**Background**

We are a service company that runs sample handling for hospital laboratories and builds its own field equipment. Staff spend their shifts carrying tubes between analysers. We need a self-driving laboratory cart with a robot arm, gripper and camera that makes these rounds and loads the analysers itself. We will build 40 a year.

**Goals**

- Lift 3 kg in the gripper.
- Set down upright tubes up to 500 mm beyond the cart's front or either side, 850 to 1,100 mm above the floor. Some analysers take tubes lying level.
- Carry at least 15 blood tubes (13 x 75 mm), four screw-capped tubes (30 x 115 mm, cap 35 mm), two bottles (46 x 90 mm) and a tip box (86 x 124 x 82 mm).
- Unscrew the 35 mm caps unaided, at 0.8 N m.
- Drive at 0.8 m/s, up ramps of 1 in 20 and over 3 mm door strips.
- Work 4 h between charges at a mean draw of 350 W. Our docks charge 48 V batteries.

**Constraints**

- Body within 650 x 900 mm, able to turn round in a 1.1 m corridor. Mass up to 200 kg.
- Work surface 850 to 1,100 mm high, for staff who stand.
- It works among people without fences. It must notice them all round, and have an emergency stop at front and rear.
- One person must be able to push a stopped cart aside.
- Spills and daily disinfectant must not reach the electrics.
- The cart parks within 10 mm of its mark and must still find the tube places.
- Tools fit ISO 9409-1-50-4-M6. The arm must also fit our bench plates: four M8 threads and two 8 mm dowels on a 132 mm circle.
- We are machinists and equipment fitters. Two fitters build each cart, and we make no hardened moulds for fewer than 1,000 pieces a year.

**Design reasoning**

**Reaching the analysers**

1. **Six turning joints.** A four-axis arm keeps its gripper plumb and can't load level tubes, so it loses.

2. **The arm stands at the front.** The links are 425 and 392 mm long, and the wrist adds 100 mm. With the fingertips at 1,100 mm, the wrist is 252 mm above the shoulder: √(817² − 252²) + 100 = 877 mm, or 887 mm from the base axis with the 133 mm sidestep. An arm in the middle of the cart would reach only 484 mm past the front. At 285 mm ahead of the middle it reaches about 770 mm past the front and 594 mm past the sides, and leaves the deck free behind it.

3. **The shoulder's load.** Stretched level, gripper included, with estimated masses: load and tool 5 kg at 1.05 m (52 N m), wrists 3 kg at 0.85 m (25), forearm 2.9 kg at 0.6 m (17), upper arm 8.1 kg at 0.21 m (17). That makes about 110 N m.

4. **Two joint sizes.** Base, shoulder and elbow use a size 25 strain wave gear, rated 67 N m and 150 N m peak. The wrists use size 14, 7.8 and 28 N m. Large joints throughout would add 1.07 kg of gear, bearing and motor at each wrist, together 27 N m at the shoulder. At 101 to 1, the shoulder's motor holds 110 / 101 = 1.09 N m of its 1.25 N m. Gear losses use up that margin when lifting, so full-stretch lifts are short.

5. **Brakes that slip.** A sprung pin catches a six-toothed wheel on each rotor. The wheel sits between friction linings: 2 x 0.35 x 130 N x 18 mm = 1.6 N m, or 165 N m at a large joint. That holds the arm, yet lets it yield in a jam. The rotor may turn 60° before a tooth catches, which is 0.6° at the joint and about 12 mm at the outstretched fingers.

6. **Cast corners, tube links.** Joint housings and forearm bend are A356 castings. The upper arm is aluminium tube, 86 x 3 mm; 150 N m gives about 10 N/mm² in its full section. Tubes are bonded to turned collars, and a pin in a notch keeps the joint axes parallel.

7. **Power inside, camera cable outside.** Six cores carry 48 V and data through every joint. In a wrist they fill about 4.3 mm of an 8 mm bore, so the 6 mm camera cable can't join them. It runs outside in a 32 mm conduit with slack loops. The price is a controller limit of −135° to 225° at the base and −60° to 120° at the shoulder.

**Handling tubes and caps**

8. **Gripper and camera.** A pinion of 18 mm pitch diameter drives two racks: 2.4 N m / (2 x 9 mm) = 133 N a jaw. At a friction of 0.5 the pads carry 133 N, against 29 N for 3 kg. The jaws open 50 mm, enough for bottle and cap. The camera rides beside the gripper, so it sees the tube place and corrects the parking error.

9. **A chuck holds the tube while the wrist turns the cap.** A second arm would do the same with six more joints. Three jaws take tubes of 11 to 32 mm at 50 N each: 3 x 50 N x 0.5 x 15 mm = 1.1 N m.

**A washable deck that carries no arm**

10. **Metal under the arm.** The deck is 8 mm phenolic laminate, 970 mm above the floor. Clamping the arm on it would put its thickness tolerance and creep under the foot. Instead, a 10 mm boss on the adapter passes through it to a 20 mm aluminium plate on the frame. The adapter's rim stays 2 mm clear, and sealant fills the gap. The other openings get O-rings, foam, bushes or sealed buttons.

11. **Posts that do three jobs.** A welded frame would need separate round corners and panel strips. One extruded quarter-round post gives the corner, the panel seats and the slots for the rails. Standard 40 x 40 rails carry shelf and arm plate.

**Moving among people**

12. **Two driven wheels at mid-length, four castors.** The cart turns about its middle, inside a 922 mm circle. Car-type steering would have to shunt in the corridor. Rigidly mounted wheels would lose grip over a strip, so each sits on a sprung trailing rocker with about 11 mm of travel each way. The spring gives 510 N x 80 / 180 = 227 N at the wheel; with its own weight the wheel bears about 290 N.

13. **Drive.** A 1 in 20 ramp asks 81 N, and rolling about 32 N. Two motors of 12 N m on 160 mm wheels give 300 N; grip suffices from a friction of 0.2. At two turns a second the cart does 1.0 m/s.

14. **Standing firm.** With the castors swivelled inward, the support is 174 mm from the middle. With 3 kg in the gripper they carry about 1,070 N, so the far pair lifts at 186 N m, against 110 N m from the arm reaching sideways at rest. Swung at 180° a second, the outstretched arm adds 110 N x 1.15 m = 127 N m and would lift that pair, so the controller must still get a lower speed limit there.

15. **Sight and stops.** Two 270° laser scanners at opposite corners look through a 36 mm slot between the upper and lower covers. Stop buttons sit at the front left and rear right deck corners and in the front of the base.

16. **Battery.** 48 V x 34 Ah = 1,630 Wh, against 1,400 Wh needed. It lies low in the base and slides out at the rear.

**Making 40 a year**

- Joint housings and forearm bend: sand-cast round one core, then bored. This suits 40 to 80 of a kind and asks for even walls and machining stock.
- Shafts, flanges, collars, motor cases: turned, with related seats cut in one chucking.
- Caps, conduit clamps, stop recess: printed in PA12, which needs no mould.
- Panels, covers, shelf, chassis: laser-cut; the covers' corners are rolled, the chassis is welded.
- Deck: routed. Trays and holders: milled acetal.
- Bought: gears, bearings, motors, encoders, brake solenoids, scanners, computers, battery, castors, chuck drive.

**Assembly and service**

- Weld the chassis; fit castors, drives, electronics and top plate.
- Screw the posts to the floor plate, bolt it down, then add rails, shelf, arm plate and deck.
- Build each joint on the bench as a motor cartridge, then add housing, gear and board.
- Join the arm from the foot outward, threading the cores; close caps and bands.
- Fit tool and conduit, then panels, battery and covers.
- For service, panels and covers come off by screws from outside. The rear key isolates the battery first.

**Against the brief**

- 3 kg: met on peak torque. Full stretch exceeds the shoulder gear's rated 67 N m, and a level gripper puts up to about 14 N m on a wrist rated 7.8. Gear life is to be worked out from a round's mean torque before release, then tested. The hardest move would ask about 170 N m of the shoulder (estimate), so the controller must still be set to accelerate more gently there, to stay within the gear's peak of 150 N m.
- Reach: met, 594 mm at the sides with the fingertips at 1,100 mm, and about 550 mm when a 115 mm tube held by its cap is set down at that height. Level loading: met in reach, about 800 mm past the sides; the gripper's room at each analyser is to be checked.
- Cargo: met; 20 tubes, five large tubes, three bottles, one tip box.
- Uncapping at 0.8 N m: to be tested; it needs a pad friction of 0.36.
- Speed and ramp: met, 1.0 m/s and 300 N. Door strips: to be tested.
- 4 h at 350 W from 48 V: met with a new battery, with 14% of the charge left; once below 86% of its capacity it must be replaced. Whether the charging contacts fit the docks has yet to be asked.
- Body: met, about 586 x 806 mm with screw heads. Turning: met, 922 mm with the arm folded over the deck.
- Mass: met by estimate, 165 kg.
- Deck height: met, 970 mm.
- Emergency stops: met. Seeing people all round: to be tested. The arm's force on a person isn't shown: it must be worked out, and the speeds set to suit.
- Pushing aside: to be tested with a live battery, as the gearmotors drag; missed with a flat one, because the wheel brakes release electrically. The release button latches, which frees the cart on a ramp; it must spring back, and move up from the base to where the pusher can hold it. Before the design is released, both gearmotors must get brakes that can also be freed without power from outside the covers, both by one hand while the other pushes, and that set again when let go. Still to be worked out are the hand levers on the brakes, pull cables that the sprung rockers can't tug, and one handle at pushing height; the model that follows has none of these.
- Spills and disinfectant: to be tested, once the panel edges and the arm's foot have seals and the fan and loudspeaker slots hoods; the model has none.
- Finding tube places after parking: to be tested.
- Tool flange: met, four M6 on 50 mm, pilot 31.5 mm, pin 6 mm. Bench plates: screws and dowels fit if the dowels stand midway between the screws; still to be checked is whether the plates are open in the middle, as the arm's cores leave the foot downward.

design.py (build123d, millimetres) builds the pieces and their assembly, and ends with product, the parts list, where each made piece names the folder of its shop programs. Its other words: bodies: what moves as one, the first standing still; joins: how the copies of a body hold; joints: a tree, each at 0 in the pose drawn; stops: copies that meet at the end of a range; couples: gears, screws, belts and cables; rolls: how it runs on the floor; springs: their two ends; cables: drawn only; order: each copy with the way it comes from, and how far; show: about six seconds of the product at work; along: threaded on before the wire is fixed; slings: cloth or cord fast to two bodies; yearly: how many are made in a year; spec: the ratings, loads, sizes and flows of such a product; drives: what moves each axis; tools: tool points with their payload. Part 1 of 5:

FILE: design.py
"""Mobile lab cobot cart: a six-axis arm with gripper and camera on a cabinet, carried by a self-driving base."""

import functools
import math
from types import SimpleNamespace as Sizes

from build123d import *


# ---------------------------------------------------------------- Arm
SHOULDER_HEIGHT, SHOULDER_OFFSET, UPPER_ARM, FOREARM = 162.5, 138, 425, 392.2
FOREARM_OFFSET, WRIST_OFFSET, WRIST_2, WRIST_3 = 12, 133.3, 99.7, 99.6
POSE = Sizes(base=-3, shoulder=9, elbow=117, wrist_1=-36, wrist_2=0, wrist_3=0)  # from the arm standing upright
GAP = 0.5  # between a housing and the link that turns on it
PLAY, BOND, TUBE_BOND = 0.06, 0.06, 0.4  # on diameter: a pilot, a bonded seat, a bonded seat for tube as drawn
GEAR_PLAY, SLIP = 0.04, 0.02  # on diameter: the gear's parts in the housing; a close sliding seat
STRETCH = 0.98  # a rubber ring's bore, as a share of what it grips
RATIO = 101  # 200 teeth held, 202 turning
GASKET_T, GASKET_GAP, CAP_FOOT, CAP_SPOT, SPOT_DEPTH = 2, 1.4, 6, 6.5, 1.5  # the caps' feet set the gap that squeezes the foam
CAP_WALL, BOARD_T, SINK, PEG_D, PEG_AHEAD = 2.5, 1.6, 0.3, 3, 1.7
STANDOFF_ANGLES, SOLENOID_ANGLE, READER_ANGLE, SHIELD_SCREWS, STAR_TEETH = (90, 210, 330), 165, 270, 4, 6

# Two sizes of joint. Pairs are levels along the axis, from the housing's output end toward the cap
LARGE = Sizes(
    name="Large", d=116, branch=114, wall=4.5, blend=10, low=63, reach=74.5, cap_at=35, cap_slope=20, cap_top=67, cap_edge=14, cap_lean=6, cap_nose=62,
    lug_r=49, lug_d=10, lug_spot=CAP_SPOT, cap_screws=((0, 12), (125, 35), (235, 35)), cap_notch=7.5, cap_rib=0,
    play=0.1, spigot=102, spigot_l=12, spigot_bore=86, groove=112, band=117, radial_m=4, radial_l=12, radial_at=(20, 60, 100, 140, 220, 260, 300, 340),
    gear=25, m=4, ring_d=110, outer_pcd=102, outer_n=8, outer_l=35, spline_d=85, inner_pcd=77, inner_n=12, inner_l=25, pitch_d=63.5,
    plate=(-4, 1), spline=(1, 11), spline_pilot=(69, 2), inner=(11, 25), outer=(8, 26), brim=(26, 29), seat=(34, 47), pilot=2,
    case_d=82, case_boss=(50, 25), case_end=70, shield_at=68, shield_top=77, shield_m=3, shield_l=14, shield_pcd=76, shield_turn=0,
    motor=70, stack=(44, 62), winding=5, air_d=52, rotor_bore=40, motor_nm=1.25,
    bearing=(30, 42, 7), front_at=26.5, snap=Sizes(groove=43.2, t=1.5, b=2.3), rear_at=66, washer=Sizes(d=41.6, bore=35, t=0.5, high=2, newtons=75, fits=6004),
    shaft_bore=22, tight=0.045, tube=(21, 17), tube_bearing=(20, 27, 4), seal=(25, 32, 4), seal_boss=38,
    hub=Sizes(d=40, sleeve=32, flats=30, foot=82.5, top=100.5, plate=1), clutch=Sizes(d=39, bore=32.5, t=0.6, high=2, newtons=130), circlip=Sizes(groove=30.3, t=1.5, lug=5.2, b=3.6, hole=2.5),
    motor_ring=(40, 78, 82), output_ring=(34, 101, 104), solenoid=(27, 12, 11), stud=6, pin=4, star=(29, 24, 89, 92), lead=Sizes(r=30, angle=-12, hole=7, core=2.2), coder_plug_r=32,
    standoff_r=37, standoff_m=3, board_at=107, board_d=86, board_hole=12,
    core=1.8, plug_z=3.7, tube_plug=(-28, 0, 0), branch_plug=(26.5, -58), motor_plug=(28, 13),
    rated=67, peak=150, brake_nm=1.6, grams=Sizes(outer=500, inner=220, spline=190, flex=130, wave=130, stack=161, windings=110, rotor=112))
SMALL = Sizes(
    name="Small", d=76, branch=74, wall=4, blend=6, low=45, reach=54.2, cap_at=22, cap_slope=22, cap_top=54, cap_edge=9, cap_lean=3, cap_nose=41,
    lug_r=32.8, lug_d=7, lug_spot=10, cap_screws=((180, 45), (60, 25), (300, 25)), cap_notch=7, cap_rib=8,
    play=0.08, spigot=65, spigot_l=9, spigot_bore=54, groove=73, band=77, radial_m=3, radial_l=8, radial_at=range(30, 360, 60),
    gear=14, m=3, ring_d=70, outer_pcd=64, outer_n=6, outer_l=25, spline_d=50, inner_pcd=44, inner_n=8, inner_l=16, pitch_d=35.6,
    plate=(-3, 1), spline=(1, 7), spline_pilot=(39.5, 1.5), inner=(7, 17), outer=(6, 18), brim=(18, 20), seat=(24, 35), pilot=1.3,
    case_d=58, case_boss=(31, 17), case_end=52, shield_at=50.5, shield_top=57.5, shield_m=2, shield_l=10, shield_pcd=54, shield_turn=90,
    motor=50, stack=(31.5, 45.5), winding=4, air_d=35, rotor_bore=26, motor_nm=0.42,
    bearing=(17, 26, 5), front_at=18.3, snap=Sizes(groove=27, t=1.2, b=1.75), rear_at=49.5, washer=Sizes(d=25.6, bore=21.4, t=0.3, high=1.4, newtons=40, fits=6000),
    shaft_bore=12, tight=0.035, tube=(11, 8), tube_bearing=(10, 15, 4), seal=(15, 21, 3), seal_boss=26,
    hub=Sizes(d=23, sleeve=18, flats=16.8, foot=62.5, top=77, plate=0.8), clutch=Sizes(d=22.5, bore=18.4, t=0.3, high=1.4, newtons=50), circlip=Sizes(groove=17, t=1.2, lug=3.9, b=2.4, hole=2),
    motor_ring=(23, 58.5, 62), output_ring=(22, 77.5, 80), solenoid=(18, 11, 10.5), stud=5, pin=3, star=(19.8, 15.5, 69, 71), lead=Sizes(r=21, angle=15, hole=5, core=1.4), coder_plug_r=23,
    standoff_r=23.5, standoff_m=2.5, board_at=82.5, board_d=55, board_hole=8,
    core=1.4, plug_z=2.4, tube_plug=(-14.5, 0, -90), branch_plug=(19.5, -90), motor_plug=(22.6, 6),
    rated=7.8, peak=28, brake_nm=0.35, grams=Sizes(outer=160, inner=60, spline=42, flex=35, wave=28, stack=69, windings=43, rotor=49))
ELBOW_LOW = 74  # the elbow's barrel is longer at its output
WRIST_2_REACH = WRIST_OFFSET - FOREARM_OFFSET - SMALL.low - GAP  # the second wrist's branch is longer
PIN_STROKE, STUD_L, TUBE_COLLAR, MOTOR_ROOM, GROOVE_CUTTER = 2.5, 6, 2, 1.6, 8
PILOT_RELIEF = 6  # the small end shield's pilot is cut away round the standoffs' threads
# The brake's clutch slips at 2 faces x 0.35 x spring x mean radius: 1.6 N m in the large joints and 0.36 in the small, 165 and 36 at the joint
# The bond of its hub bears 77 and 18 N m, at 5 N/mm2 when warm
LINING_T, SHAFT_FLAT_DEPTH, SET_SCREW_L, GROOVE_PLAY = 1, 0.5, 4, 0.1

FOOT_D, FOOT_RIM, FOOT_PCD, FOOT_DOWEL_PCD, DOWEL_SLOT_DEPTH, SCALLOP_R, SCALLOP_FLARE = 151, 24, 132, 132, 10, 8.5, 42
FOOT_SEAT_D, FOOT_SEAT = 14, 15  # the heads of the foot's screws are sunk to this level
FOOT_H = SHOULDER_HEIGHT - LARGE.low - GAP
UPPER_TUBE, FORE_TUBE, TUBE_WALL, TUBE_LAP = 86, 74, 3, 20
COLLAR_L, COLLAR_NECK = 21, 90
CLOCK_PIN, NOTCH_L, PIN_LIP, PIN_SLOT = (4, 8), 6, 7, (5, 4.5)  # a pin in each collar stands in a notch of its tube, which keeps the joints' axes parallel
FORE_START, FORE_COLLAR_D, FORE_COLLAR_L, FORE_SOCKET, FORE_SOCKET_L, END_COLLAR_L = 66, 96, 34, 68, 12, 3
ELBOW_FACE = SHOULDER_OFFSET - ELBOW_LOW - GAP
# The forearm's bend, by sections: a point on its back and one in its crook, each across and along the forearm
ELBOW_ROWS = [((68, -57.5), (68, 57.5)), ((50, -57), (64, 58)), ((25, -50), (62.5, 59)), ((-2, -32), (61.5, 60.5)),
              ((-23, -2), (60.8, 62)), ((-34, 34), (60.3, 64.5)), ((-36, 70), (60, 70))]
ELBOW_WALL = (9.5, 8.5, 5.5, 5, 6, 9.5, 13)
SHOULDER_W, SHOULDER_T, CROOK_CUTTER = 3, 5, 5  # the ledge under each of the bend's sockets, and the narrow cutter that takes its band's groove through the crook
CROOK_LIP = 36  # the lip that stands over that groove is cut square to this width

# ---------------------------------------------------------------- Tool; levels are below the third wrist's centre, the gripper's own below its top
TOOL_D, TOOL_END, TOOL_WEB, SENSOR_D, SENSOR_PCD = 75, -92, (-76, -72), 58, 44
FLANGE_D, FLANGE_TOP, ISO_PCD, ISO_PILOT, PILOT_L, ISO_PIN = 63, -88, 50, 31.5, 4, 6  # ISO 9409-1-50-4-M6
SOCKET_Z, SOCKET_FLAT, SOCKET_FLAT_W, PLUG_LEG = -65, 35, 16, 18
BRACKET_T, BRACKET_COLLAR, SPACER_L, COUPLING_L, ISO_PIN_L, ISO_PIN_OUT = 10, (67, 6), 26.4, 14, 20, 5
BRACKET_BLEND = 10  # the radius by which the plate sweeps up to its collar
BRACKET_OUTLINE = [(-80, -68, 4), (8, -68, 24), (38, -18, 20), (38, 34, 10), (-34, 34, 30), (-34, -24, 12), (-76, -24, 4)]
CAMERA, CAMERA_AT, CAMERA_SCREWS = (130, 36, 26), (-44, -53), [(x, y) for x in (-65, -25) for y in (-61, -41)]
POST_X, POST_T, KNOB_Y, READER, READER_AT = 38, 10, 6, (44, 66, 20), (52, 62, -86)
GRIPPER_TOP = -WRIST_3 - BRACKET_T - SPACER_L - COUPLING_L
GRIPPER_D, WAIST_D, WAIST_Z, HEAD_END, HEAD_FLATS, GUIDE_T, REGISTER_D = 75, 52, -56, -94, 58, 6, 71
GRIPPER_PCD, HEAD_PCD, GEARMOTOR_D, GEARMOTOR_L, GEARMOTOR_Z, GEARMOTOR_PCD = 64, 44, 32, 60, -72, 26  # inside
BODY_SCREW_Z, CUP_D, CUP_Z, GEARMOTOR_PILOT = -27, 36, -75, 20
GRIPPER_BOARD = Sizes(d=52, pcd=44, turn=68, floor=-19, z=-7, bus_r=7.3, motor_plug=(11, -5), coder_plug=(-9, -2))
MODULE, PINION_TEETH, PINION_Z, RACK_BACK, RACK_H, RACK, LUG, LUG_Y = 1, 18, (-93, -85), 17, 10, (-32.7, 4.9), (-10, 4), (11, 17)
JAW_AT, JAW_OPEN, FINGER_L, FINGER_W, FINGER_T, PAD_T = 17, 25, 50, 15, 13, 1
TIP_W, TIP_L, PAD_W = 10, 24, 2.9  # on the diagonal of a full rack the tips pass 1.3 from caps of 17
GUIDE_SCREWS = [(x, y) for x in (-15, 15) for y in (-23, 23)]

CONDUIT_D, GUIDE_BORE, CONDUIT_PITCH, CONDUIT_RISE, CLAMP_W, CLAMP_T, CLAMP_L, STRAP_W, STRAP_T, SLEEVE_D = 32, 34, 12, 26, 54, 16, 26, 20, 1.5, 14
UPPER_CLAMPS, FORE_CLAMPS = [(112, 112), (112, 290)], [(80, 125), (105, 321)]  # angle round the tube, place along it
UPPER_TAIL, FORE_TAIL = (90, 165), (215, 290)  # where a strap's end lies on it, in degrees from its saddle
HOSE_WALL, CAMERA_CABLE = 1.2, 6
SLEEVE_NECK, NECK_L, CUFF_NOSE = CAMERA_CABLE + 2 * HOSE_WALL, 12, (12, 22)  # at both ends the braid is drawn down on the cable
CABLE_CLAMP = Sizes(y=-23, w=25, high=10, t=11, gap=0.8, pitch=16, seat=3.2)  # its screws draw the gap shut, and squeeze braid and cable by as much

# ---------------------------------------------------------------- Cabinet
WIDTH, LENGTH, CORNER, DECK_Z, DECK_T, FLOOR_T = 572, 740, 80, 970, 8, 8
BASE_H = 312
POST_X0, POST_Y0 = WIDTH / 2 - CORNER, LENGTH / 2 - CORNER  # centres of the corner posts' arcs
POST_Z = (BASE_H + FLOOR_T, DECK_Z - DECK_T)
PANEL_T, FIN_T, FIN_L, PROFILE, POST_CORE_R, POST_CORE_ANGLES = 2, 6, 20, 40, 63, (20, 70)
RAIL_R = CORNER - PANEL_T - FIN_T - PROFILE / 2  # from a post's centre to the middle of the rails
PANEL_Z, PANEL_SCREW_Z, PANEL_EDGE, SEAM = (325, 961), (372, 617, 862), 10, 0.5
ARM_PLATE_T, SHELF_Z, SHELF_T = 20, 600, 2
RAIL_TOPS = (SHELF_Z, POST_Z[1] - ARM_PLATE_T)
ANGLE_LEG, ANGLE_W, ANGLE_T, ANGLE_HOLE, LIP = 40, 36, 5, 22, 4.5
ARM_AT, ADAPTER_T, ADAPTER_BOSS, TAB_W, TAB_Y, TAB_SCREWS = (0, -285), 13, 146, 100, -78, [(-41, -70), (41, -70)]
BOSS_H, TAB_SPACER_D, TAB_SPACER_BORE, FOOT_DOWEL_L = 10, 10, 5.3, 40  # the adapter stays 2 above the deck, whatever the laminate's thickness
ARM_PLATE_SCREWS = [(x, -POST_Y0 - RAIL_R) for x in (-130, 130)] + [(s * (POST_X0 + RAIL_R), y) for s in (-1, 1) for y in (-240, -200)]
SHELF_SCREWS = [(s * (POST_X0 + RAIL_R), y) for s in (-1, 1) for y in (-180, 180)]
DECK_RESTS = [(-POST_X0 - RAIL_R, 60), (POST_X0 + RAIL_R, 60), (0, POST_Y0 + RAIL_R)]
BUTTON_HOLE, STOP_AT, RESET_AT, POWER_AT = 22.3, [(-216, -290), (216, 290)], (52, 863), (-103, 863)
STOP_RECESS, STOP_PANEL, STOP_COLLAR = 40, 4, 7  # a 22 mm button clamps 1 to 5, so the deck is thinned from below, with room for the nut's spanner
BUTTON_THREAD, BUTTON_BARREL, CONTACTS = 13, 19, (30, 40, 47)  # behind the panel's face; the contact blocks' width, length and far end
FAN, FAN_PITCH, FAN_AT, SPEAKER_AT, SPEAKER_PITCH = 92, 82.5, [(-90, 430), (90, 780)], (-90, 800), 60  # on the rear panel
MIC_AT, MIC_LEAD, GLAND_AT = (237, -307), (215, -290), (-110, -140)
# Every opening of the deck is sealed against spills and wet wiping
MIC_HOLE, MIC_CABLE, MIC_SQUEEZE, BEAD_OUT = 8, 3, 1, 1.5  # the lead's bush is squeezed 17%
GLAND_RING = Sizes(bore=36, cord=2, groove=(41.2, 1.6))  # squeezed 20%, fills 76%
CHUCK_RING = Sizes(bore=56, cord=2.5, groove=(60, 3.4))  # squeezed 20%, fills 72%
CHUCK_GASKET = (58, 78)  # foam, squeezed 30% in its recess
# On the deck: centre, size and the places of the screws from the centre
GREEN_PLATE = Sizes(at=(193, -170), size=(182, 112, 4), notch=(-4, 22), screws=[(-73, -38), (-73, 36), (73, -38)], row=[(-55, y) for y in range(-40, 41, 20)])
TUBE_RACK = Sizes(at=(131, -51), size=(87, 106, 44), pitch=21, grid=(4, 5))
FALCON_RACK = Sizes(at=(60, 228), size=(77, 166, 79), pockets=[(14, 56), (14, 0), (14, -56), (-18, 28), (-18, -28)])
TIP_BOX = Sizes(at=(-67, 250), size=(86, 124, 82), rim=12)
LONG_TRAY = Sizes(at=(237, -14), size=(93, 266, 14), rim=15, screws=[(-39.5, 0), (39.5, 0)], holds=None)
RACK_TRAY = Sizes(at=(131, -2), size=(106, 222, 14), screws=[(-25, -80), (25, 80)], holds=TUBE_RACK)
FALCON_TRAY = Sizes(at=(60, 245), size=(96, 222, 14), screws=[(-20, -90), (20, 90)], holds=FALCON_RACK)
TIP_TRAY = Sizes(at=TIP_BOX.at, size=(104, 142, 14), screws=[(-20, -45), (20, 45)], holds=TIP_BOX)
BOTTLE_HOLDER = Sizes(at=(-225, -90), size=(94, 222, 22), pitch=73, pocket=48, screws=[(-36, -100), (36, 100)])
CAP_HOLDER = Sizes(at=(147, 310), size=(56, 56, 25), pocket=36, lead=2, deep=4, screws=[(-20, -20), (20, 20)])  # a cap of 35 by 11 stands 7 out of it for the fingers
CHUCK = Sizes(at=(186, 192), disc=(134, 15), body=(80, 10), can=(56, 70), screw_r=34, angles=(-30, 90, 210), screws=[(0, -55), (0, 55)], stroke=(-3, 7.5), pitch_r=8)
CHUCK_SLIDE = Sizes(start=12, foot=(30, 14, 2), bar=(39, 10, 6), top=12)  # foot and bar: outer end, width and underside
CHUCK_JAW = Sizes(face=9.5, back=22, w=16, foot=20, top=55, screws=(29.5, 36), pad=(12, 30))
TRAY_RIM, TRAY_DEPTH, TRAY_RIB, NEST_PLAY, NEST_LEAD, WELL_LEAD, HOLDER_SEAT = 9, 8, 6, 0.4, 0.8, 1.2, 8

# ---------------------------------------------------------------- Base
BASE_W, BASE_L, BASE_CORNER, TOP_T, COVER_T = 580, 800, 84, 5, 2
CHASSIS_Z, CHASSIS_T, CHASSIS_INSET, WEB_X, WEB_T, WEB_L = 128, 8, 12, 112, 4, 600
CHASSIS_TOP = CHASSIS_Z + CHASSIS_T
SKIRT_Z, APRON_Z, APRON_INSET = (204, BASE_H - TOP_T - SEAM), (30, 168), 5
CASTOR_AT, CASTOR_D, CASTOR_TRAIL, CASTOR_HOLES, CASTOR_T, PILLAR_D = (202, 312), 100, 28, (60, 80), 4, 30
CASTOR_WASHER = Sizes(bore=8.4, d=16, t=1.6)  # ISO 7089; it keeps the screws' tips below the plate's top, where the scanners stand
PILLAR_AT = (165, 295)
WHEEL_D, WHEEL_W, WHEEL_X, AXLE_D = 160, 45, 236, 20
ROCKER_X, ROCKER_T, PIVOT_ARM, SPRING_ARM, PIVOT_D, LUG_T, WHEEL_MOTOR_D, WHEEL_MOTOR_PCD = 200, 10, 180, 80, 12, 8, 70, 58  # both arms count from the pivot
PIVOT_HUB, PIVOT_HUB_D, PIVOT_SPIGOT, PIVOT_PLAY, BUSH_L = (-15, 45), 26, 22, 0.5, 15  # the hub reaches past the middle of the wheel
SPRING = Sizes(wire=4, outer=32, coils=7, free=90, fitted=60)  # 510 N; with its own weight a wheel bears 290 N, and the castors carry the rest
ROCKER_TRAVEL, STEM_D, REBOUND_D, REBOUND_HEAD, REBOUND_SLOT = 5.5, 16, 10, 20, (11, 20)  # the travel is at the spring, each way; the wheel moves twice as far
GUARD, GUARD_WALL, GUARD_SCREWS = (66, 158, 41), 2.5, [(-44, -45), (-44, 45)]
BATTERY, BATTERY_Y, BATTERY_Z, BATTERY_EAR_X, BATTERY_EAR_T, TRAY_T, TRAY_EAR = (146, 280, 190), 205, 36, 98, 3, 3, 24
SCANNER_AT, COVER_LUG, COVER_LUG_T, COVER_LUG_HOLE, COVER_LUG_X, COVER_LUG_Y = (228, -338), 30, 5, 18, 135, 130
STOP_WELL, WELL_PITCH, CONTACT_WINDOW, WINDOW_R = (140, 70, 48), 48, (100, 40), 6
ISOLATOR = Sizes(x=78, z=266, flange=(68, 4), pitch=55, body=(54, 48), shroud=(60, 36), window=63, bracket=(84, 78, 5))  # beside the way of the battery's plug
# Bought boxes: centre, size. Each stands on two lugs along its length
UNITS = {
    "Wheel drive": Sizes(at=(0, -135), size=(150, 100, 45), z=CHASSIS_TOP, fins=True),
    "Navigation computer": Sizes(at=(0, -275), size=(150, 120, 55), z=CHASSIS_TOP, fins=True),
    "Main contactors": Sizes(at=(0, -10), size=(140, 70, 70), z=CHASSIS_TOP, fins=False),
    "Arm controller": Sizes(at=(0, -190), size=(420, 168, 150), z=POST_Z[0], fins=False),
    "Vision computer": Sizes(at=(-60, -150), size=(250, 220, 90), z=SHELF_Z + SHELF_T, fins=True),
    "Safety controller": Sizes(at=(-110, 100), size=(160, 100, 110), z=SHELF_Z + SHELF_T, fins=False),
    "Converter": Sizes(at=(110, 100), size=(160, 98, 38), z=SHELF_Z + SHELF_T, fins=True),
    "Router": Sizes(at=(110, 225), size=(130, 90, 40), z=SHELF_Z + SHELF_T, fins=False),
}
UNIT_LUG, PORT_DEPTH, PORT_Z = 9, 14, (12, 28)

# ---------------------------------------------------------------- Features
PITCH = {2: 0.4, 2.5: 0.45, 3: 0.5, 4: 0.7, 5: 0.8, 6: 1, 8: 1.25, 10: 1.5}
CLEAR = {2: 2.4, 2.5: 2.9, 3: 3.4, 4: 4.5, 5: 5.5, 6: 6.6, 8: 9, 10: 11}
HEAD = {2: 3.8, 2.5: 4.5, 3: 5.5, 4: 7, 5: 8.5, 6: 10, 8: 13}
KEY = {2: 1.5, 2.5: 2, 3: 2.5, 4: 3, 5: 4, 6: 5, 8: 6}
SUNK = 2.24  # a countersunk head across, in thread diameters
EDGE_BREAK = 0.3  # on the cut edges of panels, covers and plates that a hand meets
CUT, COMMON = Mode.SUBTRACT, Mode.INTERSECT
ALONG_X, FLIP = Rot(0, 90, 0), Rot(180, 0, 0)


def polar(r, angle):
    return r * math.cos(math.radians(angle)), r * math.sin(math.radians(angle))


def circle_of(pcd, count, z=0, start=0):
    return [Pos(*polar(pcd / 2, start + 360 * k / count), z) for k in range(count)]


def level(points, z):
    return [Pos(x, y, z) for x, y in points]


def corners(x, y):
    return [(x, y), (-x, y), (-x, -y), (x, -y)]


def flipped(places):
    return [at * FLIP for at in places]


def outline(points):
    """A face from its corners; a third number is that corner's radius or, if negative, its chamfer."""
    with BuildSketch() as sketch:
        Polygon(*[p[:2] for p in points], align=None)
        for x, y, size in [p for p in points if len(p) > 2]:
            corner = sketch.vertices().sort_by_distance((x, y, 0))[0]
            fillet(corner, size) if size > 0 else chamfer(corner, -size)
    return sketch.sketch


def turned(profile, mode=Mode.ADD, at=Pos()):
    """Revolves an outline of (diameter, z) corners about the z of at."""
    plane = Plane(at)
    revolve(at * (Plane.XZ * outline([(d / 2, *rest) for d, *rest in profile])), Axis(plane.origin, plane.z_dir), mode=mode)


def prism(face, z0, z1, mode=Mode.ADD, at=Pos()):
    """Extrudes a face, or an outline's corners, between two levels of at."""
    face = outline(face) if isinstance(face, list) else face
    extrude(at * Pos(0, 0, z0) * face, z1 - z0, dir=Plane(at).z_dir, mode=mode)


def rod(d, z0, z1, mode=Mode.ADD, at=(Pos(),)):
    with Locations(*[place * Pos(0, 0, (z0 + z1) / 2) for place in at]):
        Cylinder(d / 2, abs(z1 - z0), mode=mode)


def block(xs, ys, zs, mode=Mode.ADD, at=(Pos(),), r=0):
    (x0, x1), (y0, y1) = sorted(xs), sorted(ys)
    face = outline([(x, y, r) if r else (x, y) for x, y in ((x0, y0), (x1, y0), (x1, y1), (x0, y1))])
    for place in at:
        prism(face, *sorted(zs), mode, place)


def both(size):
    return -size / 2, size / 2


def break_edges(ends=()):
    """Chamfers the rims of the lowest and the highest face, of the end faces given, and of every opening."""
    low, *_, high = faces().sort_by(Axis.Z)
    rims = [face.outer_wire() for face in (low, high, *ends)] + [rim for face in faces() for rim in face.inner_wires()]
    chamfer([edge for rim in rims for edge in rim.edges()], EDGE_BREAK)


def bored(places, profile):
    """One hole at each place: profile is (diameter, depth) from the mouth down to the axis."""
    with BuildPart() as tool:
        turned([(0, -profile[0][1]), *[(d, -depth) for d, depth in profile]])
    with Locations(*places):
        add(tool.part, mode=CUT)


def holes(places, d, depth):
    bored(places, [(d, -0.5), (d, depth), (0, depth)])


def threaded(places, m, depth):
    """Threads that go right through."""
    bored(places, [(m, -0.5), (m, depth), (0, depth)])


def reamed(places, d, depth, blind=False):
    """H7; a blind one is drilled a little deeper."""
    end = [(d - 0.2, depth), (d - 0.2, depth + 1), (0, depth + 1 + 0.3 * (d - 0.2))] if blind else [(0, depth)]
    bored(places, [(d, -0.5), (d, depth), *end])


def tapped(places, m, depth):
    """Blind threads, drilled three pitches deeper."""
    core, drilled = m - PITCH[m], depth + 3 * PITCH[m]
    bored(places, [(m, -1.5), (m, depth), (core, depth), (core, drilled), (0, drilled + 0.3 * core)])


def countersunk(places, m, depth, sink=0):
    mouth = SUNK * m + 2 * sink
    bored(places, [(mouth + 0.2, -0.1), (CLEAR[m], (mouth - CLEAR[m]) / 2), (CLEAR[m], depth), (0, depth)])


def counterbored(places, m, seat, depth, above=0.5):
    bored(places, [(HEAD[m] + 1, -above), (HEAD[m] + 1, seat), (CLEAR[m], seat), (CLEAR[m], depth), (0, depth)])


def wells(places, d, depth):
    """Pockets for tubes, with a lead-in."""
    bored(places, [(d + 2 * WELL_LEAD + 0.2, -0.1), (d, WELL_LEAD), (d, depth), (0, depth)])


def ring(inside, outside, z0, z1):
    with BuildPart() as part:
        rod(outside, z0, z1)
        rod(inside, z0, z1, CUT)
    return part.part


def ring_face(inside, outside):
    with BuildSketch() as face:
        Circle(outside / 2)
        Circle(inside / 2, mode=CUT)
    return face.sketch


def folded(path, thickness, radius):
    """The section of bent sheet; path runs along its middle with square bends, and radius is the inside one."""
    ways = [(Vector(b) - Vector(a)).normalized() for a, b in zip(path, path[1:])]
    left = [Vector(-w.Y, w.X) * (thickness / 2) for w in ways]
    sides = []
    for side in (1, -1):
        points = [tuple(Vector(path[0]) + left[0] * side)[:2]]
        for k in range(1, len(path) - 1):
            inner = ways[k - 1].cross(ways[k]).Z * side > 0
            points.append((*tuple(Vector(path[k]) + (left[k - 1] + left[k]) * side)[:2], radius + thickness * (not inner)))
        sides.append([*points, tuple(Vector(path[-1]) + left[-1] * side)[:2]])
    return outline(sides[0] + sides[1][::-1])


# ---------------------------------------------------------------- Screws
def make_screw(kind, m, length):
    shank = [(m, -length + PITCH[m] * 0.6), (m - 1.2 * PITCH[m], -length), (0, -length)]
    top, head = {
        "Cap": (m, [(HEAD[m], m, -0.1 * m), (HEAD[m], 0), (m, 0)]),  # ISO 4762
        "Countersunk": (0, [(SUNK * m, 0), (m, -(SUNK - 1) * m / 2)]),  # ISO 10642
        "Button": (0.55 * m, [(0.9 * m, 0.55 * m), (1.55 * m, 0.32 * m), (1.9 * m, 0.08 * m), (1.9 * m, 0), (m, 0)]),  # ISO 7380
        "Flanged": (0.55 * m, [(0.9 * m, 0.55 * m), (1.5 * m, 0.38 * m), (1.8 * m, 0.2 * m), (2.36 * m, 0.2 * m, 0.1 * m), (2.36 * m, 0), (m, 0)]),  # ISO 7380-2
    }[kind]
    with BuildPart() as screw:
        turned([(0, top), *head, *shank])
        with BuildSketch(Plane.XY.offset(top)):
            RegularPolygon(KEY[m] / 2 * (1 if kind == "Cap" else 0.8), 6, major_radius=False)
        extrude(amount=-0.44 * m, mode=CUT)
    return screw.part


def make_dowel(d, length):
    with BuildPart() as pin:
        turned([(0, 0), (d, 0, -0.1 * d), (d, length, -0.1 * d), (0, length)])
    return pin.part


def make_o_ring(size):
    with BuildPart() as cord:
        Torus((size.bore + size.cord) / 2, size.cord / 2)
    return cord.part


def make_set_screw():
    with BuildPart() as screw:
        turned([(0, 0), (3, 0), (3, -SET_SCREW_L, -0.4), (0, -SET_SCREW_L)])
        with BuildSketch():
            RegularPolygon(0.75, 6, major_radius=False)
        extrude(amount=-1.5, mode=CUT)
    return screw.part


# ---------------------------------------------------------------- Joints: housings and caps
def radial(j, d):
    """The screws round a socket whose mouth lies at z = 0, each looking out from diameter d."""
    return [Rot(0, 0, angle) * Pos(d / 2, 0, -j.spigot_l / 2) * ALONG_X for angle in j.radial_at]


def socket(j, at, cutter=GROOVE_CUTTER):
    """The end of a link that takes a spigot: bore, groove for the band, and countersunk holes."""
    turned([(0, 1), (j.spigot + 1.2, 1), (j.spigot + 1.2, 0), (j.spigot, -0.6), (j.spigot, -j.spigot_l), (0, -j.spigot_l)], CUT, at)
    swept = j.groove + 2 * cutter + 0.6
    turned([(j.groove, 1), (swept, 1), (swept, -j.spigot_l), (j.groove, -j.spigot_l)], CUT, at)
    countersunk([at * place for place in radial(j, j.groove)], j.radial_m, (j.groove - j.spigot) / 2 + 1, SINK)


def spigot_threads(j, at=Pos()):
    threaded([at * place for place in radial(j, j.spigot)], j.radial_m, (j.spigot - j.spigot_bore) / 2 + 0.5)


def cap_plane(j, lift=0):
    """The slanted face that the cap sits on; it rises toward the branch."""
    return Plane(Pos(0, 0, j.cap_at) * Rot(0, -j.cap_slope, 0) * Pos(0, 0, lift))


def cap_lugs(j):
    """For each cap screw: its place on the slanted face, and its length."""
    spots = [(polar(j.lug_r, angle), length) for angle, length in j.cap_screws]
    return [(Pos(x, y, j.cap_at + x * math.tan(math.radians(j.cap_slope))), length) for (x, y), length in spots]


def cap_spots(j):
    """The level spot faces that the cap's feet stand on."""
    return [at * Pos(0, 0, -SPOT_DEPTH) for at, _ in cap_lugs(j)]


def lug_spots(j):
    """The middles of the spot faces. Each reaches as far out as a foot needs; on a narrow lug it is wider, and takes off the lug's whole top."""
    return [at * Pos(*polar((CAP_SPOT - j.lug_spot) / 2, angle)) for at, (angle, _) in zip(cap_spots(j), j.cap_screws)]


def cap_seats(j):
    return [(at * Pos(0, 0, length - 7), length) for at, length in cap_lugs(j)]


def branch_end(reach):
    return Pos(reach, 0, 0) * ALONG_X


@functools.cache
def tee(d, branch, blend):
    """Barrel and branch, overlong, blended into each other."""
    with BuildPart() as body:
        rod(d, -1.2 * d, 1.2 * d, at=[Rot(0, 0, 180)])
        rod(branch, 0, 1.5 * d, at=[ALONG_X])
        fillet([e for e in body.edges() if e.geom_type not in (GeomType.LINE, GeomType.CIRCLE)], blend)
    return body.part


def housing_room(j, low, reach, past=1):
    """The cored hollow of a housing. A ring that seats the gear, and the cap's lugs, stand in it."""
    seat, ring_end = j.seat[0] - low - 2, j.seat[1] - low
    with BuildPart() as room:
        rod(j.spigot - 6, 0, reach + past, at=[ALONG_X])
        rod(j.d, -low, ring_end, CUT, [Rot(0, 0, 180)])
        turned([(0, -low - past), (j.ring_d - 4, -low - past), (j.ring_d - 4, seat, 2), (j.case_d - 2, seat), (j.case_d - 2, ring_end),
                (j.d - 2 * j.wall, ring_end, 2), (j.d - 2 * j.wall, j.cap_top + past), (0, j.cap_top + past)], at=Rot(0, 0, 180))
        for at, _ in cap_lugs(j):
            spot = at.position
            block((-j.lug_d / 2, j.lug_d), both(j.lug_d), (-13, 6), CUT, [at * Rot(0, 0, math.degrees(math.atan2(spot.Y, spot.X)))], j.lug_d / 2 - 0.5)
    return room.part


def joint_housing(j, low, reach):
    seat, way = j.seat[0] - low, j.case_d + MOTOR_ROOM
    with BuildPart() as housing:
        add(tee(j.d, j.branch, j.blend))
        split(bisect_by=Plane.XY.offset(-low), keep=Keep.TOP)
        split(bisect_by=Plane.YZ.offset(reach), keep=Keep.BOTTOM)
        split(bisect_by=cap_plane(j), keep=Keep.BOTTOM)
        add(housing_room(j, low, reach), mode=CUT)
        turned([(0, -low), (j.ring_d + 1.2, -low), (j.ring_d, 0.6 - low), (j.ring_d, seat), (way, seat), (way, j.cap_top), (0, j.cap_top)], CUT)
        tapped(flipped(circle_of(j.outer_pcd, j.outer_n, seat, 180 / j.outer_n)), j.m, j.outer[0] + j.outer_l - j.seat[0] + 1.1)
        socket(j, branch_end(reach))
        rod(j.lug_spot, 0, 6, CUT, lug_spots(j))
        tapped(cap_spots(j), 3, 6.5)
    return housing.part


def make_shoulder_housing():
    return joint_housing(LARGE, LARGE.low, LARGE.reach)


def make_elbow_housing():
    return joint_housing(LARGE, ELBOW_LOW, LARGE.reach)


def make_wrist_housing():
    return joint_housing(SMALL, SMALL.low, SMALL.reach)


def make_long_wrist_housing():
    return joint_housing(SMALL, SMALL.low, WRIST_2_REACH)


def cap_rim(j, r, nose=0):
    """The barrel's section in the slanted face, drawn out to a rounded nose toward the branch."""
    stretch = 1 / math.cos(math.radians(j.cap_slope))
    with BuildSketch() as rim:
        with BuildLine():
            points = [polar(r + max(nose - r, 0) * max(math.cos(math.radians(a)), 0) ** 8, a) for a in range(0, 360, 10)]
            Spline(*[(x * stretch, y) for x, y in points], periodic=True)
        make_face()
    return rim.sketch


def make_cap(j):
    side, low, crown = j.d + 1, j.cap_at - j.d / 3, 1.2
    outward = [at * Rot(0, 0, angle) for (at, _), (angle, _) in zip(cap_seats(j), j.cap_screws) if angle]  # the screw in the nose has no notch
    with BuildPart() as room:
        turned([(0, low), (side - 2 * CAP_WALL, low), (side - 2 * CAP_WALL - j.cap_lean, j.cap_top - crown - CAP_WALL, j.cap_edge - CAP_WALL), (0, j.cap_top - CAP_WALL)])
        rod(9, -9, j.cap_top, CUT, [at for at, _ in cap_lugs(j)])
        wide = j.cap_notch + 4  # the wall round each screw's notch
        block((-wide / 2, 3 * wide), both(wide), (-CAP_WALL, j.cap_top), CUT, outward, wide / 2 - 0.1)
        rod(j.case_d + 0.8, low, j.shield_top - j.low + 1)
    with BuildPart() as cap:
        turned([(0, low), (side, low), (side - j.cap_lean, j.cap_top - crown, j.cap_edge), (j.d / 2, j.cap_top), (0, j.cap_top)])
        if j.cap_rib:  # it runs down the tall side from the screw
            foot, head = Vector(-side / 2, 0, low), Vector((j.cap_lean - side) / 2, 0, j.cap_top - crown)
            rod(j.cap_rib, 0, (head - foot).length - j.cap_edge, at=[Plane(foot + (j.cap_rib / 2 - 0.8, 0, 0), z_dir=head - foot).location])
        split(bisect_by=cap_plane(j, GASKET_GAP + 1), keep=Keep.TOP)
        prism(cap_rim(j, j.d / 2 + 1.3, j.cap_nose), 0, 3, at=cap_plane(j, GASKET_GAP).location)  # the bead round its rim
        add(room.part, mode=CUT)
        rod(CAP_FOOT, 0, 5.5, at=cap_spots(j))
        block((-j.cap_notch / 2, 3 * j.cap_notch), both(j.cap_notch), (0, j.cap_top), CUT, outward, j.cap_notch / 2 - 0.1)
        for seat, length in cap_seats(j):
            counterbored([seat], 3, 0, length, 30)
    return cap.part


def make_cap_gasket(j):
    """Closed-cell foam, drawn at its free thickness."""
    feet = [cap_plane(j).to_local_coords(at.position + (0, 0, GASKET_GAP / 2)) for at, _ in cap_lugs(j)]
    with BuildPart() as gasket:
        with BuildSketch():
            add(cap_rim(j, j.d / 2))
            add(cap_rim(j, j.d / 2 - j.wall), mode=CUT)
            with Locations(*[(foot.X, foot.Y) for foot in feet]):
                Circle(CAP_SPOT / 2, mode=CUT)
        extrude(amount=GASKET_T)
    return gasket.part


def make_band(j):
    """The flat ring that covers a socket's screws and closes the turning gap."""
    with BuildPart() as band:
        turned([(STRETCH * j.groove, -j.spigot_l), (j.band, -j.spigot_l, 0.6), (j.band, GAP - 0.2, 0.6), (STRETCH * j.groove, GAP - 0.2)])
    return band.part


# ---------------------------------------------------------------- Joints: gear, motor, brake and encoders
def outer_screws(j, z):
    return flipped(circle_of(j.outer_pcd, j.outer_n, z, 180 / j.outer_n))


def inner_screws(j, z):
    return flipped(circle_of(j.inner_pcd, j.inner_n, z))


def shield_screws(j, z):
    return circle_of(j.shield_pcd, SHIELD_SCREWS, z, 45)


def standoffs(j, z):
    return level([polar(j.standoff_r, a) for a in STANDOFF_ANGLES], z)


def reader_screws(j, z):
    return [Rot(0, 0, READER_ANGLE) * Pos(j.motor_ring[0] / 2 + 7, y, z) for y in (-6, 6)]


def solenoid_at(j):
    return Pos(*polar(j.solenoid[0], SOLENOID_ANGLE), j.shield_top)


def lead_hole(j):
    return Pos(*polar(j.lead.r, j.lead.angle), j.shield_top)


def shaft_seats(j):
    """Diameters on the rotor shaft for the wave generator, the encoder ring and the brake hub."""
    bore = j.bearing[0]
    return bore - 1, bore - 0.6, j.tube_bearing[1]


def tube_end(j):
    """Where the cable tube begins; its collar lies on the output flange's boss."""
    return -GAP - j.spigot_l


def tube_bearing_at(j):
    return j.hub.top - j.tube_bearing[2]


def clutch_levels(j):
    """The undersides of the brake's two linings, its pressure plate, its spring and its circlip."""
    plate = j.star[3] + LINING_T
    return j.star[2] - LINING_T, j.star[3], plate, plate + j.hub.plate, plate + j.hub.plate + j.clutch.high


def hub_screw(j, d):
    return Pos(d / 2, 0, (j.hub.foot + clutch_levels(j)[0]) / 2) * ALONG_X


def hub_groove(j):
    z = clutch_levels(j)[-1]
    return j.circlip.groove, z, z + j.circlip.t + GROOVE_PLAY


def case_groove(j):
    z = j.front_at + j.bearing[2]
    return j.snap.groove, z, z + j.snap.t + GROOVE_PLAY


def make_output_flange(j):
    """Its boss holds the cable tube, and the lip seal that runs on the rotor shaft's nose."""
    foot, rim, boss, (_, seal, depth) = tube_end(j), j.plate[1] + j.pilot, tube_end(j) + TUBE_COLLAR, j.seal
    with BuildPart() as flange:
        turned([(j.spigot_bore, foot), (j.spigot - j.play, foot, -0.6), (j.spigot - j.play, rim, -0.4), (j.spline_d, rim, -0.4), (j.spline_d, j.plate[1]), (seal, j.plate[1], -0.4),
                (seal, j.plate[1] - depth), (j.tube[0] + BOND, j.plate[1] - depth), (j.tube[0] + BOND, boss, -0.4), (j.spigot_bore, boss)])
        prism(ring_face(j.seal_boss, j.spigot_bore), boss, j.plate[0], CUT)
        holes(inner_screws(j, j.plate[0]), CLEAR[j.m], j.plate[1] - j.plate[0])
        spigot_threads(j, Pos(0, 0, -GAP))
    return flange.part


def make_lip_seal(j):
    """Its lip looks toward the gear, and keeps the grease out of the hollow shaft."""
    shaft, d, high = j.seal
    with BuildPart() as seal:
        turned([(d, 0, -0.3), (d, high), (d - 2, high), (d - 2, 1), (shaft + 2.4, 1), (shaft + 1.6, high - 0.4), (shaft, high - 1), (shaft + 1.2, 0)])
    return seal.part


def make_cable_tube(j):
    """Its collar holds it square to the output flange; its tip runs in a bearing, right under the encoder ring."""
    (outside, bore), foot, tip, top = j.tube, tube_end(j), j.tube_bearing[0] - SLIP, j.output_ring[2]
    with BuildPart() as tube:
        turned([(bore, foot), (outside + 3.5, foot, -0.3), (outside + 3.5, foot + TUBE_COLLAR), (outside, foot + TUBE_COLLAR), (outside, tube_bearing_at(j)), (tip, tube_bearing_at(j)), (tip, top, -0.3), (bore, top)])
    return tube.part


def make_circular_spline(j):
    """Its spigot centres it in the output bearing."""
    (z0, z1), (pilot, high) = j.spline, j.spline_pilot
    with BuildPart() as spline:
        turned([(j.pitch_d + 0.4, z0), (j.spline_d - PLAY, z0, -0.4), (j.spline_d - PLAY, z1), (pilot - SLIP, z1), (pilot - SLIP, z1 + high, -0.3), (j.pitch_d + 2, z1 + high), (j.pitch_d + 2, z1), (j.pitch_d + 0.4, z1)])
        holes(inner_screws(j, z0), CLEAR[j.m], z1)
    return spline.part


def make_flexspline(j):
    """A hat: its toothed mouth runs in the circular spline, its brim is clamped to the housing."""
    z0, (z1, z2), rim = j.spline[0] + 0.8, j.brim, j.outer_pcd - 2 * j.m - 2
    with BuildPart() as hat:
        turned([(j.pitch_d - 1.4, z0), (j.pitch_d, z0), (j.pitch_d, j.spline[1]), (j.pitch_d - 0.4, j.spline[1]), (j.pitch_d - 0.4, z1 + 0.7), (rim, z1 + 0.7), (rim, z1),
                (j.ring_d - GEAR_PLAY, z1), (j.ring_d - GEAR_PLAY, z2), (rim, z2), (rim, z1 + 1.3), (j.pitch_d - 1.4, z1 + 1.3)])
        holes(outer_screws(j, z1), CLEAR[j.m], z2 - z1)
    return hat.part


def make_wave_generator(j):
    z0, z1, race = j.spline[0] + 1, j.spline[1], j.pitch_d - 1.6
    with BuildPart() as cam:
        turned([(shaft_seats(j)[0], z0), (race, z0, -0.3), (race, z1, -0.3), (shaft_seats(j)[0], z1)])
        for z in (z0, z1):  # the ball race between cam and thin outer ring
            add(ring(0.8 * race, 0.93 * race, z - 0.8, z + 0.8), mode=CUT)
    return cam.part


def make_bearing_outer_ring(j):
    with BuildPart() as race:
        turned([(j.spline_d + 0.6, j.outer[0]), (j.ring_d - GEAR_PLAY, j.outer[0], -0.4), (j.ring_d - GEAR_PLAY, j.outer[1], -0.4), (j.spline_d + 0.6, j.outer[1])])
        holes(outer_screws(j, j.outer[0]), CLEAR[j.m], j.outer[1])
    return race.part


def make_bearing_inner_ring(j):
    (z0, z1), (pilot, high) = j.inner, j.spline_pilot
    with BuildPart() as race:
        turned([(pilot, z0, -0.3), (j.spline_d + 0.5, z0), (j.spline_d + 0.5, z1), (j.pitch_d + 2, z1), (j.pitch_d + 2, z0 + high + 0.2), (pilot, z0 + high + 0.2)])
        holes(inner_screws(j, z0), j.m, z1 - z0)
    return race.part


def make_motor_case(j):
    """The front bearing lies between a lip and a snap ring, and takes the wave generator's thrust both ways."""
    front, race, bore, (boss, nose) = j.brim[1], j.bearing[1], j.motor + BOND, j.case_boss
    web, rim, (groove, z0, z1) = j.stack[0] - j.winding - 1, j.ring_d - GEAR_PLAY, case_groove(j)
    with BuildPart() as case:
        turned([(race - 3, nose), (boss, nose, -0.4), (boss, front), (rim, front, -0.4), (rim, j.seat[0], -0.6), (j.case_d, j.seat[0]), (j.case_d, j.case_end, -0.4),
                (bore, j.case_end, -0.4), (bore, j.stack[0]), (j.motor - 3, j.stack[0]), (j.motor - 3, web), (race - 0.01, web, -0.4), (race - 0.01, j.front_at), (race - 3, j.front_at)])
        rod(groove, z0, z1, CUT)
        holes(outer_screws(j, front), CLEAR[j.m], j.seat[0] - front)
        tapped(shield_screws(j, j.case_end), j.shield_m, j.shield_l - j.shield_top + j.case_end + 1)
    return case.part


def make_snap_ring(j):
    """Type SB for a bore, without lugs."""
    with BuildPart() as clip:
        prism(ring_face(j.snap.groove - 2 * j.snap.b, j.snap.groove), 0, j.snap.t)
        block((0, j.snap.groove), both(3 * j.snap.b), (0, j.snap.t), CUT)
    return clip.part

def make_shaft_spacer(j):
    """The wave generator clamps the front bearing's inner ring through it."""
    bore, z0 = j.bearing[0] + 0.1, j.spline[1]
    with BuildPart() as spacer:
        turned([(bore, z0, -0.2), (bore + 2.6, z0), (bore + 2.6, j.front_at), (bore, j.front_at, -0.2)])
    return spacer.part


def make_end_shield(j):
    (_, race, width), top = j.bearing, j.shield_top
    floor, thick = j.rear_at + width + j.washer.high, top - j.shield_at
    with BuildPart() as shield:
        turned([(race, j.rear_at, -0.4), (race + 4.5, j.rear_at), (race + 4.5, j.shield_at), (j.motor, j.shield_at, -0.4), (j.motor, j.case_end), (j.case_d, j.case_end), (j.case_d, top, -0.4),
                (race - 4, top), (race - 4, floor), (race, floor)])
        if j is SMALL:
            rod(PILOT_RELIEF, j.shield_at, j.case_end, CUT, standoffs(j, 0))
        holes(shield_screws(j, top), CLEAR[j.shield_m], top - j.case_end)
        threaded(standoffs(j, top), j.standoff_m, thick)
        threaded(reader_screws(j, top), 2, thick)
        threaded([solenoid_at(j)], j.stud, thick)
        holes([lead_hole(j)], j.lead.hole, thick)
    return shield.part


def make_grommet(hole, cable, length, tight=0.2, play=0.2):
    with BuildPart() as bush:
        turned([(cable + play, -length), (hole + tight, -length, -0.4), (hole + tight, 0), (hole + 2, 0), (hole + 2, 1, 0.5), (cable + play, 1)])
    return bush.part


def make_lead_grommet(j):
    return make_grommet(j.lead.hole, j.lead.hole - 2, j.shield_top - j.shield_at)


def make_board_grommet(j):
    return make_grommet(j.board_hole, j.board_hole - 2, BOARD_T)


def ground_seats(j):
    """Diameter and ends of the seats for the lip seal, the wave generator, the two bearings (k5) and the brake hub."""
    (bore, _, width), (wave, _, hub), gear, step = j.bearing, shaft_seats(j), j.spline[0] + 1, j.spline[1] + 0.5
    return [(j.seal[0], j.plate[1] - j.seal[2] + 0.5, gear), (wave + j.tight, gear, step), (bore + 0.01, step, j.front_at + width), (bore + 0.01, j.rear_at, j.motor_ring[1]),
            (hub - SLIP, j.hub.foot, tube_bearing_at(j) - 0.5)]


def shaft_flat(j):
    """For the brake hub's set screw: its distance from the axis, and its ends."""
    z = hub_screw(j, 0).position.Z
    return shaft_seats(j)[2] / 2 - SHAFT_FLAT_DEPTH, z - 2, z + 2


def make_rotor_shaft(j, stock=0):
    """stock: what the lathe leaves on the diameters that are ground."""
    (nose, start, _), (wave, gear, step), (journal, _, front), _, (hub, _, end) = [(d + stock, *ends) for d, *ends in ground_seats(j)]
    coder, shoulder, magnets, lead, (flat, *ends) = shaft_seats(j)[1], j.bearing[0] + 2.5, j.rotor_bore - BOND, 0.3 + stock / 2, shaft_flat(j)
    rise = lambda d0, d1, z: [(d0, z), (d1, z, -lead)] if d1 - d0 > 2 else [(d0, z + stock / 2), (d1, z + (d1 - d0 + stock) / 2)]  # a low step is all chamfer
    with BuildPart() as shaft:
        turned([(j.shaft_bore, start), (nose, start, -lead - 0.4), *rise(nose, wave, gear), *rise(wave, journal, step), (journal, front), (shoulder, front),
                (shoulder, j.stack[0] - 1.5), (j.rotor_bore + 3, j.stack[0] - 1.5), (j.rotor_bore + 3, j.stack[0]), (magnets, j.stack[0]), (magnets, j.stack[1], -0.5),
                (shoulder, j.stack[1]), (shoulder, j.rear_at), (journal, j.rear_at), (journal, j.motor_ring[1]), (coder - BOND, j.motor_ring[1]), (coder - BOND, j.hub.foot),
                (hub, j.hub.foot), (hub, end, -lead), (j.shaft_bore, end)])
        block((flat, hub), both(hub), ends, CUT)
    return shaft.part


def make_stator(j):
    with BuildPart() as stack:
        rod(j.motor, *j.stack)
        rod(j.air_d, *j.stack, CUT)
        with PolarLocations((j.motor + j.air_d) / 4 - 0.6, 18):
            with Locations((0, 0, sum(j.stack) / 2)):
                Box((j.motor - j.air_d) / 2 - 4, j.air_d / 14, j.stack[1] - j.stack[0], mode=CUT)
    return stack.part


def make_windings(j):
    with BuildPart() as coils:
        for z0, z1 in ((j.stack[0] - j.winding, j.stack[0]), (j.stack[1], j.stack[1] + j.winding)):
            turned([(j.air_d + 1.5, z0, 1), (j.motor - 4.5, z0, 1), (j.motor - 4.5, z1, 1), (j.air_d + 1.5, z1, 1)])
        with PolarLocations((j.motor + j.air_d) / 4 - 0.6, 18):
            with Locations((0, 0, sum(j.stack) / 2)):
                Box((j.motor - j.air_d) / 2 - 4.2, j.air_d / 14 - 0.2, j.stack[1] - j.stack[0] + 3)
    return coils.part


def make_rotor(j):
    return ring(j.rotor_bore, j.air_d - 1.2, *j.stack)


def raceway(bearing, play):
    bore, race, width = bearing
    d = bore + 0.32 * (race - bore) + play
    return [(d, 0), (d, 0.25 * width), (d + 0.4 * width, 0.5 * width), (d, 0.75 * width), (d, width)]


def make_ball_bearing_outer(bearing):
    with BuildPart() as race:
        turned([*raceway(bearing, 0.1), bearing[1:], (bearing[1], 0)])
    return race.part


def make_ball_bearing_inner(bearing):
    with BuildPart() as race:
        turned([*raceway(bearing, 0), bearing[::2], (bearing[0], 0)])
    return race.part


def make_wave_washer(size):
    """Three waves, drawn at their working height; free, they stand about twice as high."""
    wave = (size.high - size.t) / 2
    rims = [Edge.make_spline([(*polar(d / 2, a), wave + wave * math.cos(math.radians(3 * a))) for a in range(0, 360, 10)], periodic=True) for d in (size.bore, size.d)]
    with BuildPart() as washer:
        extrude(Face.make_surface_from_curves(*rims), size.t, dir=(0, 0, 1))
    return washer.part


def make_brake_hub(j):
    """It is bonded to the rotor shaft, and locked by a set screw on a flat. Its sleeve carries the star wheel between two linings, and its bore the cable tube's bearing."""
    hub, bore, sleeve, (collar, _, plate, *_), (groove, z0, z1) = j.hub, shaft_seats(j)[2], j.hub.sleeve - PLAY, clutch_levels(j), hub_groove(j)
    with BuildPart() as part:
        turned([(bore, hub.foot, -0.3), (hub.d, hub.foot, -0.3), (hub.d, collar), (sleeve, collar), (sleeve, z0), (groove, z0), (groove, z1), (sleeve, z1), (sleeve, hub.top, -0.3), (bore, hub.top, -0.3)])
        block(both(hub.d), (hub.flats / 2, hub.d), (plate - 0.4, hub.top), CUT, [Pos(), Rot(0, 0, 180)])
        threaded([hub_screw(j, hub.d)], 3, (hub.d - bore) / 2 + 0.5)
    return part.part


def make_brake_lining(j):
    return ring(j.hub.sleeve + 0.1, j.hub.d, 0, LINING_T)


def make_pressure_plate(j):
    """Keyed on the hub's flats, so that the spring doesn't turn when the star wheel slips."""
    with BuildSketch() as bore:
        Circle(j.hub.sleeve / 2 + 0.1)
        Rectangle(j.hub.d, j.hub.flats + 0.2, mode=COMMON)
    with BuildPart() as plate:
        rod(j.hub.d, 0, j.hub.plate)
        prism(bore.sketch, 0, j.hub.plate, CUT)
    return plate.part


def make_circlip(clip):
    """DIN 471, sprung into its groove."""
    inner, gap, wide = clip.groove / 2, 1.8 * clip.hole, 2 * clip.hole
    with BuildPart() as part:
        with BuildSketch():
            with Locations((0, 0.2 * clip.b)):
                Circle(inner + 0.8 * clip.b)
            with Locations((0, -0.6 * inner)):
                Rectangle(gap + 2 * wide, inner + clip.lug, align=(Align.CENTER, Align.MAX))
            Circle(inner + clip.lug, mode=COMMON)
            Circle(inner, mode=CUT)
            Rectangle(gap, inner + 2 * clip.lug, align=(Align.CENTER, Align.MAX), mode=CUT)
            with Locations(*[(x, -math.sqrt((inner + clip.lug - clip.hole) ** 2 - x * x)) for x in both(gap + wide)]):
                Circle(clip.hole / 2, mode=CUT)
        extrude(amount=clip.t)
    return part.part


def make_star_wheel(j):
    tip, root, z0, z1 = j.star
    with BuildPart() as star:
        with BuildSketch(Plane.XY.offset(z0)):
            Circle(root)
            with PolarLocations((tip + root) / 2 - 1.5, STAR_TEETH, SOLENOID_ANGLE + 180 / STAR_TEETH):
                RectangleRounded(tip - root + 2.6, 5, 1)
        extrude(amount=z1 - z0)
        reamed([Pos(0, 0, z1)], j.hub.sleeve, z1 - z0)
    return star.part


def make_solenoid(j):
    _, d, high = j.solenoid
    with BuildPart() as coil:
        turned([(0, -STUD_L), (j.stud, -STUD_L, -0.4), (j.stud, 0), (d, 0), (d, high, -0.6), (j.pin + 0.1, high), (j.pin + 0.1, 3), (0, 3)])
    return coil.part


def make_brake_pin(j):
    """Drawn held in by the coil; its spring lifts it between the star wheel's teeth."""
    with BuildPart() as pin:
        turned([(0, 3), (j.pin, 3), (j.pin, j.solenoid[2] + 0.5, -0.4), (0, j.solenoid[2] + 0.5)])
    return pin.part


def make_motor_encoder_ring(j):
    return ring(shaft_seats(j)[1], *j.motor_ring)


def make_motor_encoder_reader(j):
    r, top = j.motor_ring[0] / 2, j.shield_top
    with BuildPart() as head:
        block((r + 0.5, r + 10), both(7), (top, j.motor_ring[2] + 1), at=[Rot(0, 0, READER_ANGLE)])
        block((r + 4, r + 10), both(18), (top, top + 2), at=[Rot(0, 0, READER_ANGLE)], r=2)
        holes(reader_screws(j, top + 2), CLEAR[2], 2)
    return head.part


def make_output_encoder_ring(j):
    """Its boss stands on the tube bearing's inner ring, which sets the gap to its reader."""
    bore, (d, z0, z1) = j.tube_bearing[0], j.output_ring
    with BuildPart() as coder:
        turned([(bore, j.hub.top), (bore + 1.4, j.hub.top), (bore + 1.4, z0), (d, z0), (d, z1), (bore, z1)])
    return coder.part


def make_output_encoder_reader(j):
    with BuildPart() as head:
        block((j.tube[0] / 2 + 0.5, j.output_ring[0] / 2 + 2), both(8), (j.output_ring[2] + 0.7, j.board_at), at=[Rot(0, 0, READER_ANGLE)])
    return head.part


def make_standoff(j):
    m, high = j.standoff_m, j.board_at - j.shield_top
    with BuildPart() as post:
        with BuildSketch():
            RegularPolygon(m / 2 + 1, 6, major_radius=False)
        extrude(amount=high)
        rod(m, -5, 0)
        holes([Pos(0, 0, high)], m, 7)
    return post.part


def make_drive_board(j):
    with BuildPart() as board:
        rod(j.board_d, 0, BOARD_T)
        rod(j.board_hole, 0, BOARD_T, CUT)
        holes(standoffs(j, BOARD_T), j.standoff_m + 0.2, BOARD_T)
        if j is LARGE:  # for the pegs of the bus sockets
            (x, y, _), (r, angle) = j.tube_plug, j.branch_plug
            holes(level([(x + PEG_AHEAD, y), polar(r + PEG_AHEAD, angle)], BOARD_T), PEG_D, BOARD_T)
    return board.part


# ---------------------------------------------------------------- Links
def foot_screws(z):
    return circle_of(FOOT_PCD, 4, z, 45)


def foot_dowels(z):
    return circle_of(FOOT_DOWEL_PCD, 2, z)


def scallop():
    """The recess over a foot screw, along x."""
    r, flare = FOOT_PCD / 2 - SCALLOP_R / math.sin(math.radians(SCALLOP_FLARE)), math.tan(math.radians(SCALLOP_FLARE))
    return outline([(r, 0, SCALLOP_R), (r + 32, -32 * flare), (r + 32, 32 * flare)])


def dowel_slot():
    """The second dowel stands in a slot, 8 FG8."""
    with BuildSketch() as slot:
        with Locations(foot_dowels(0)[1]):
            SlotOverall(10, 8.02)
    return slot.sketch
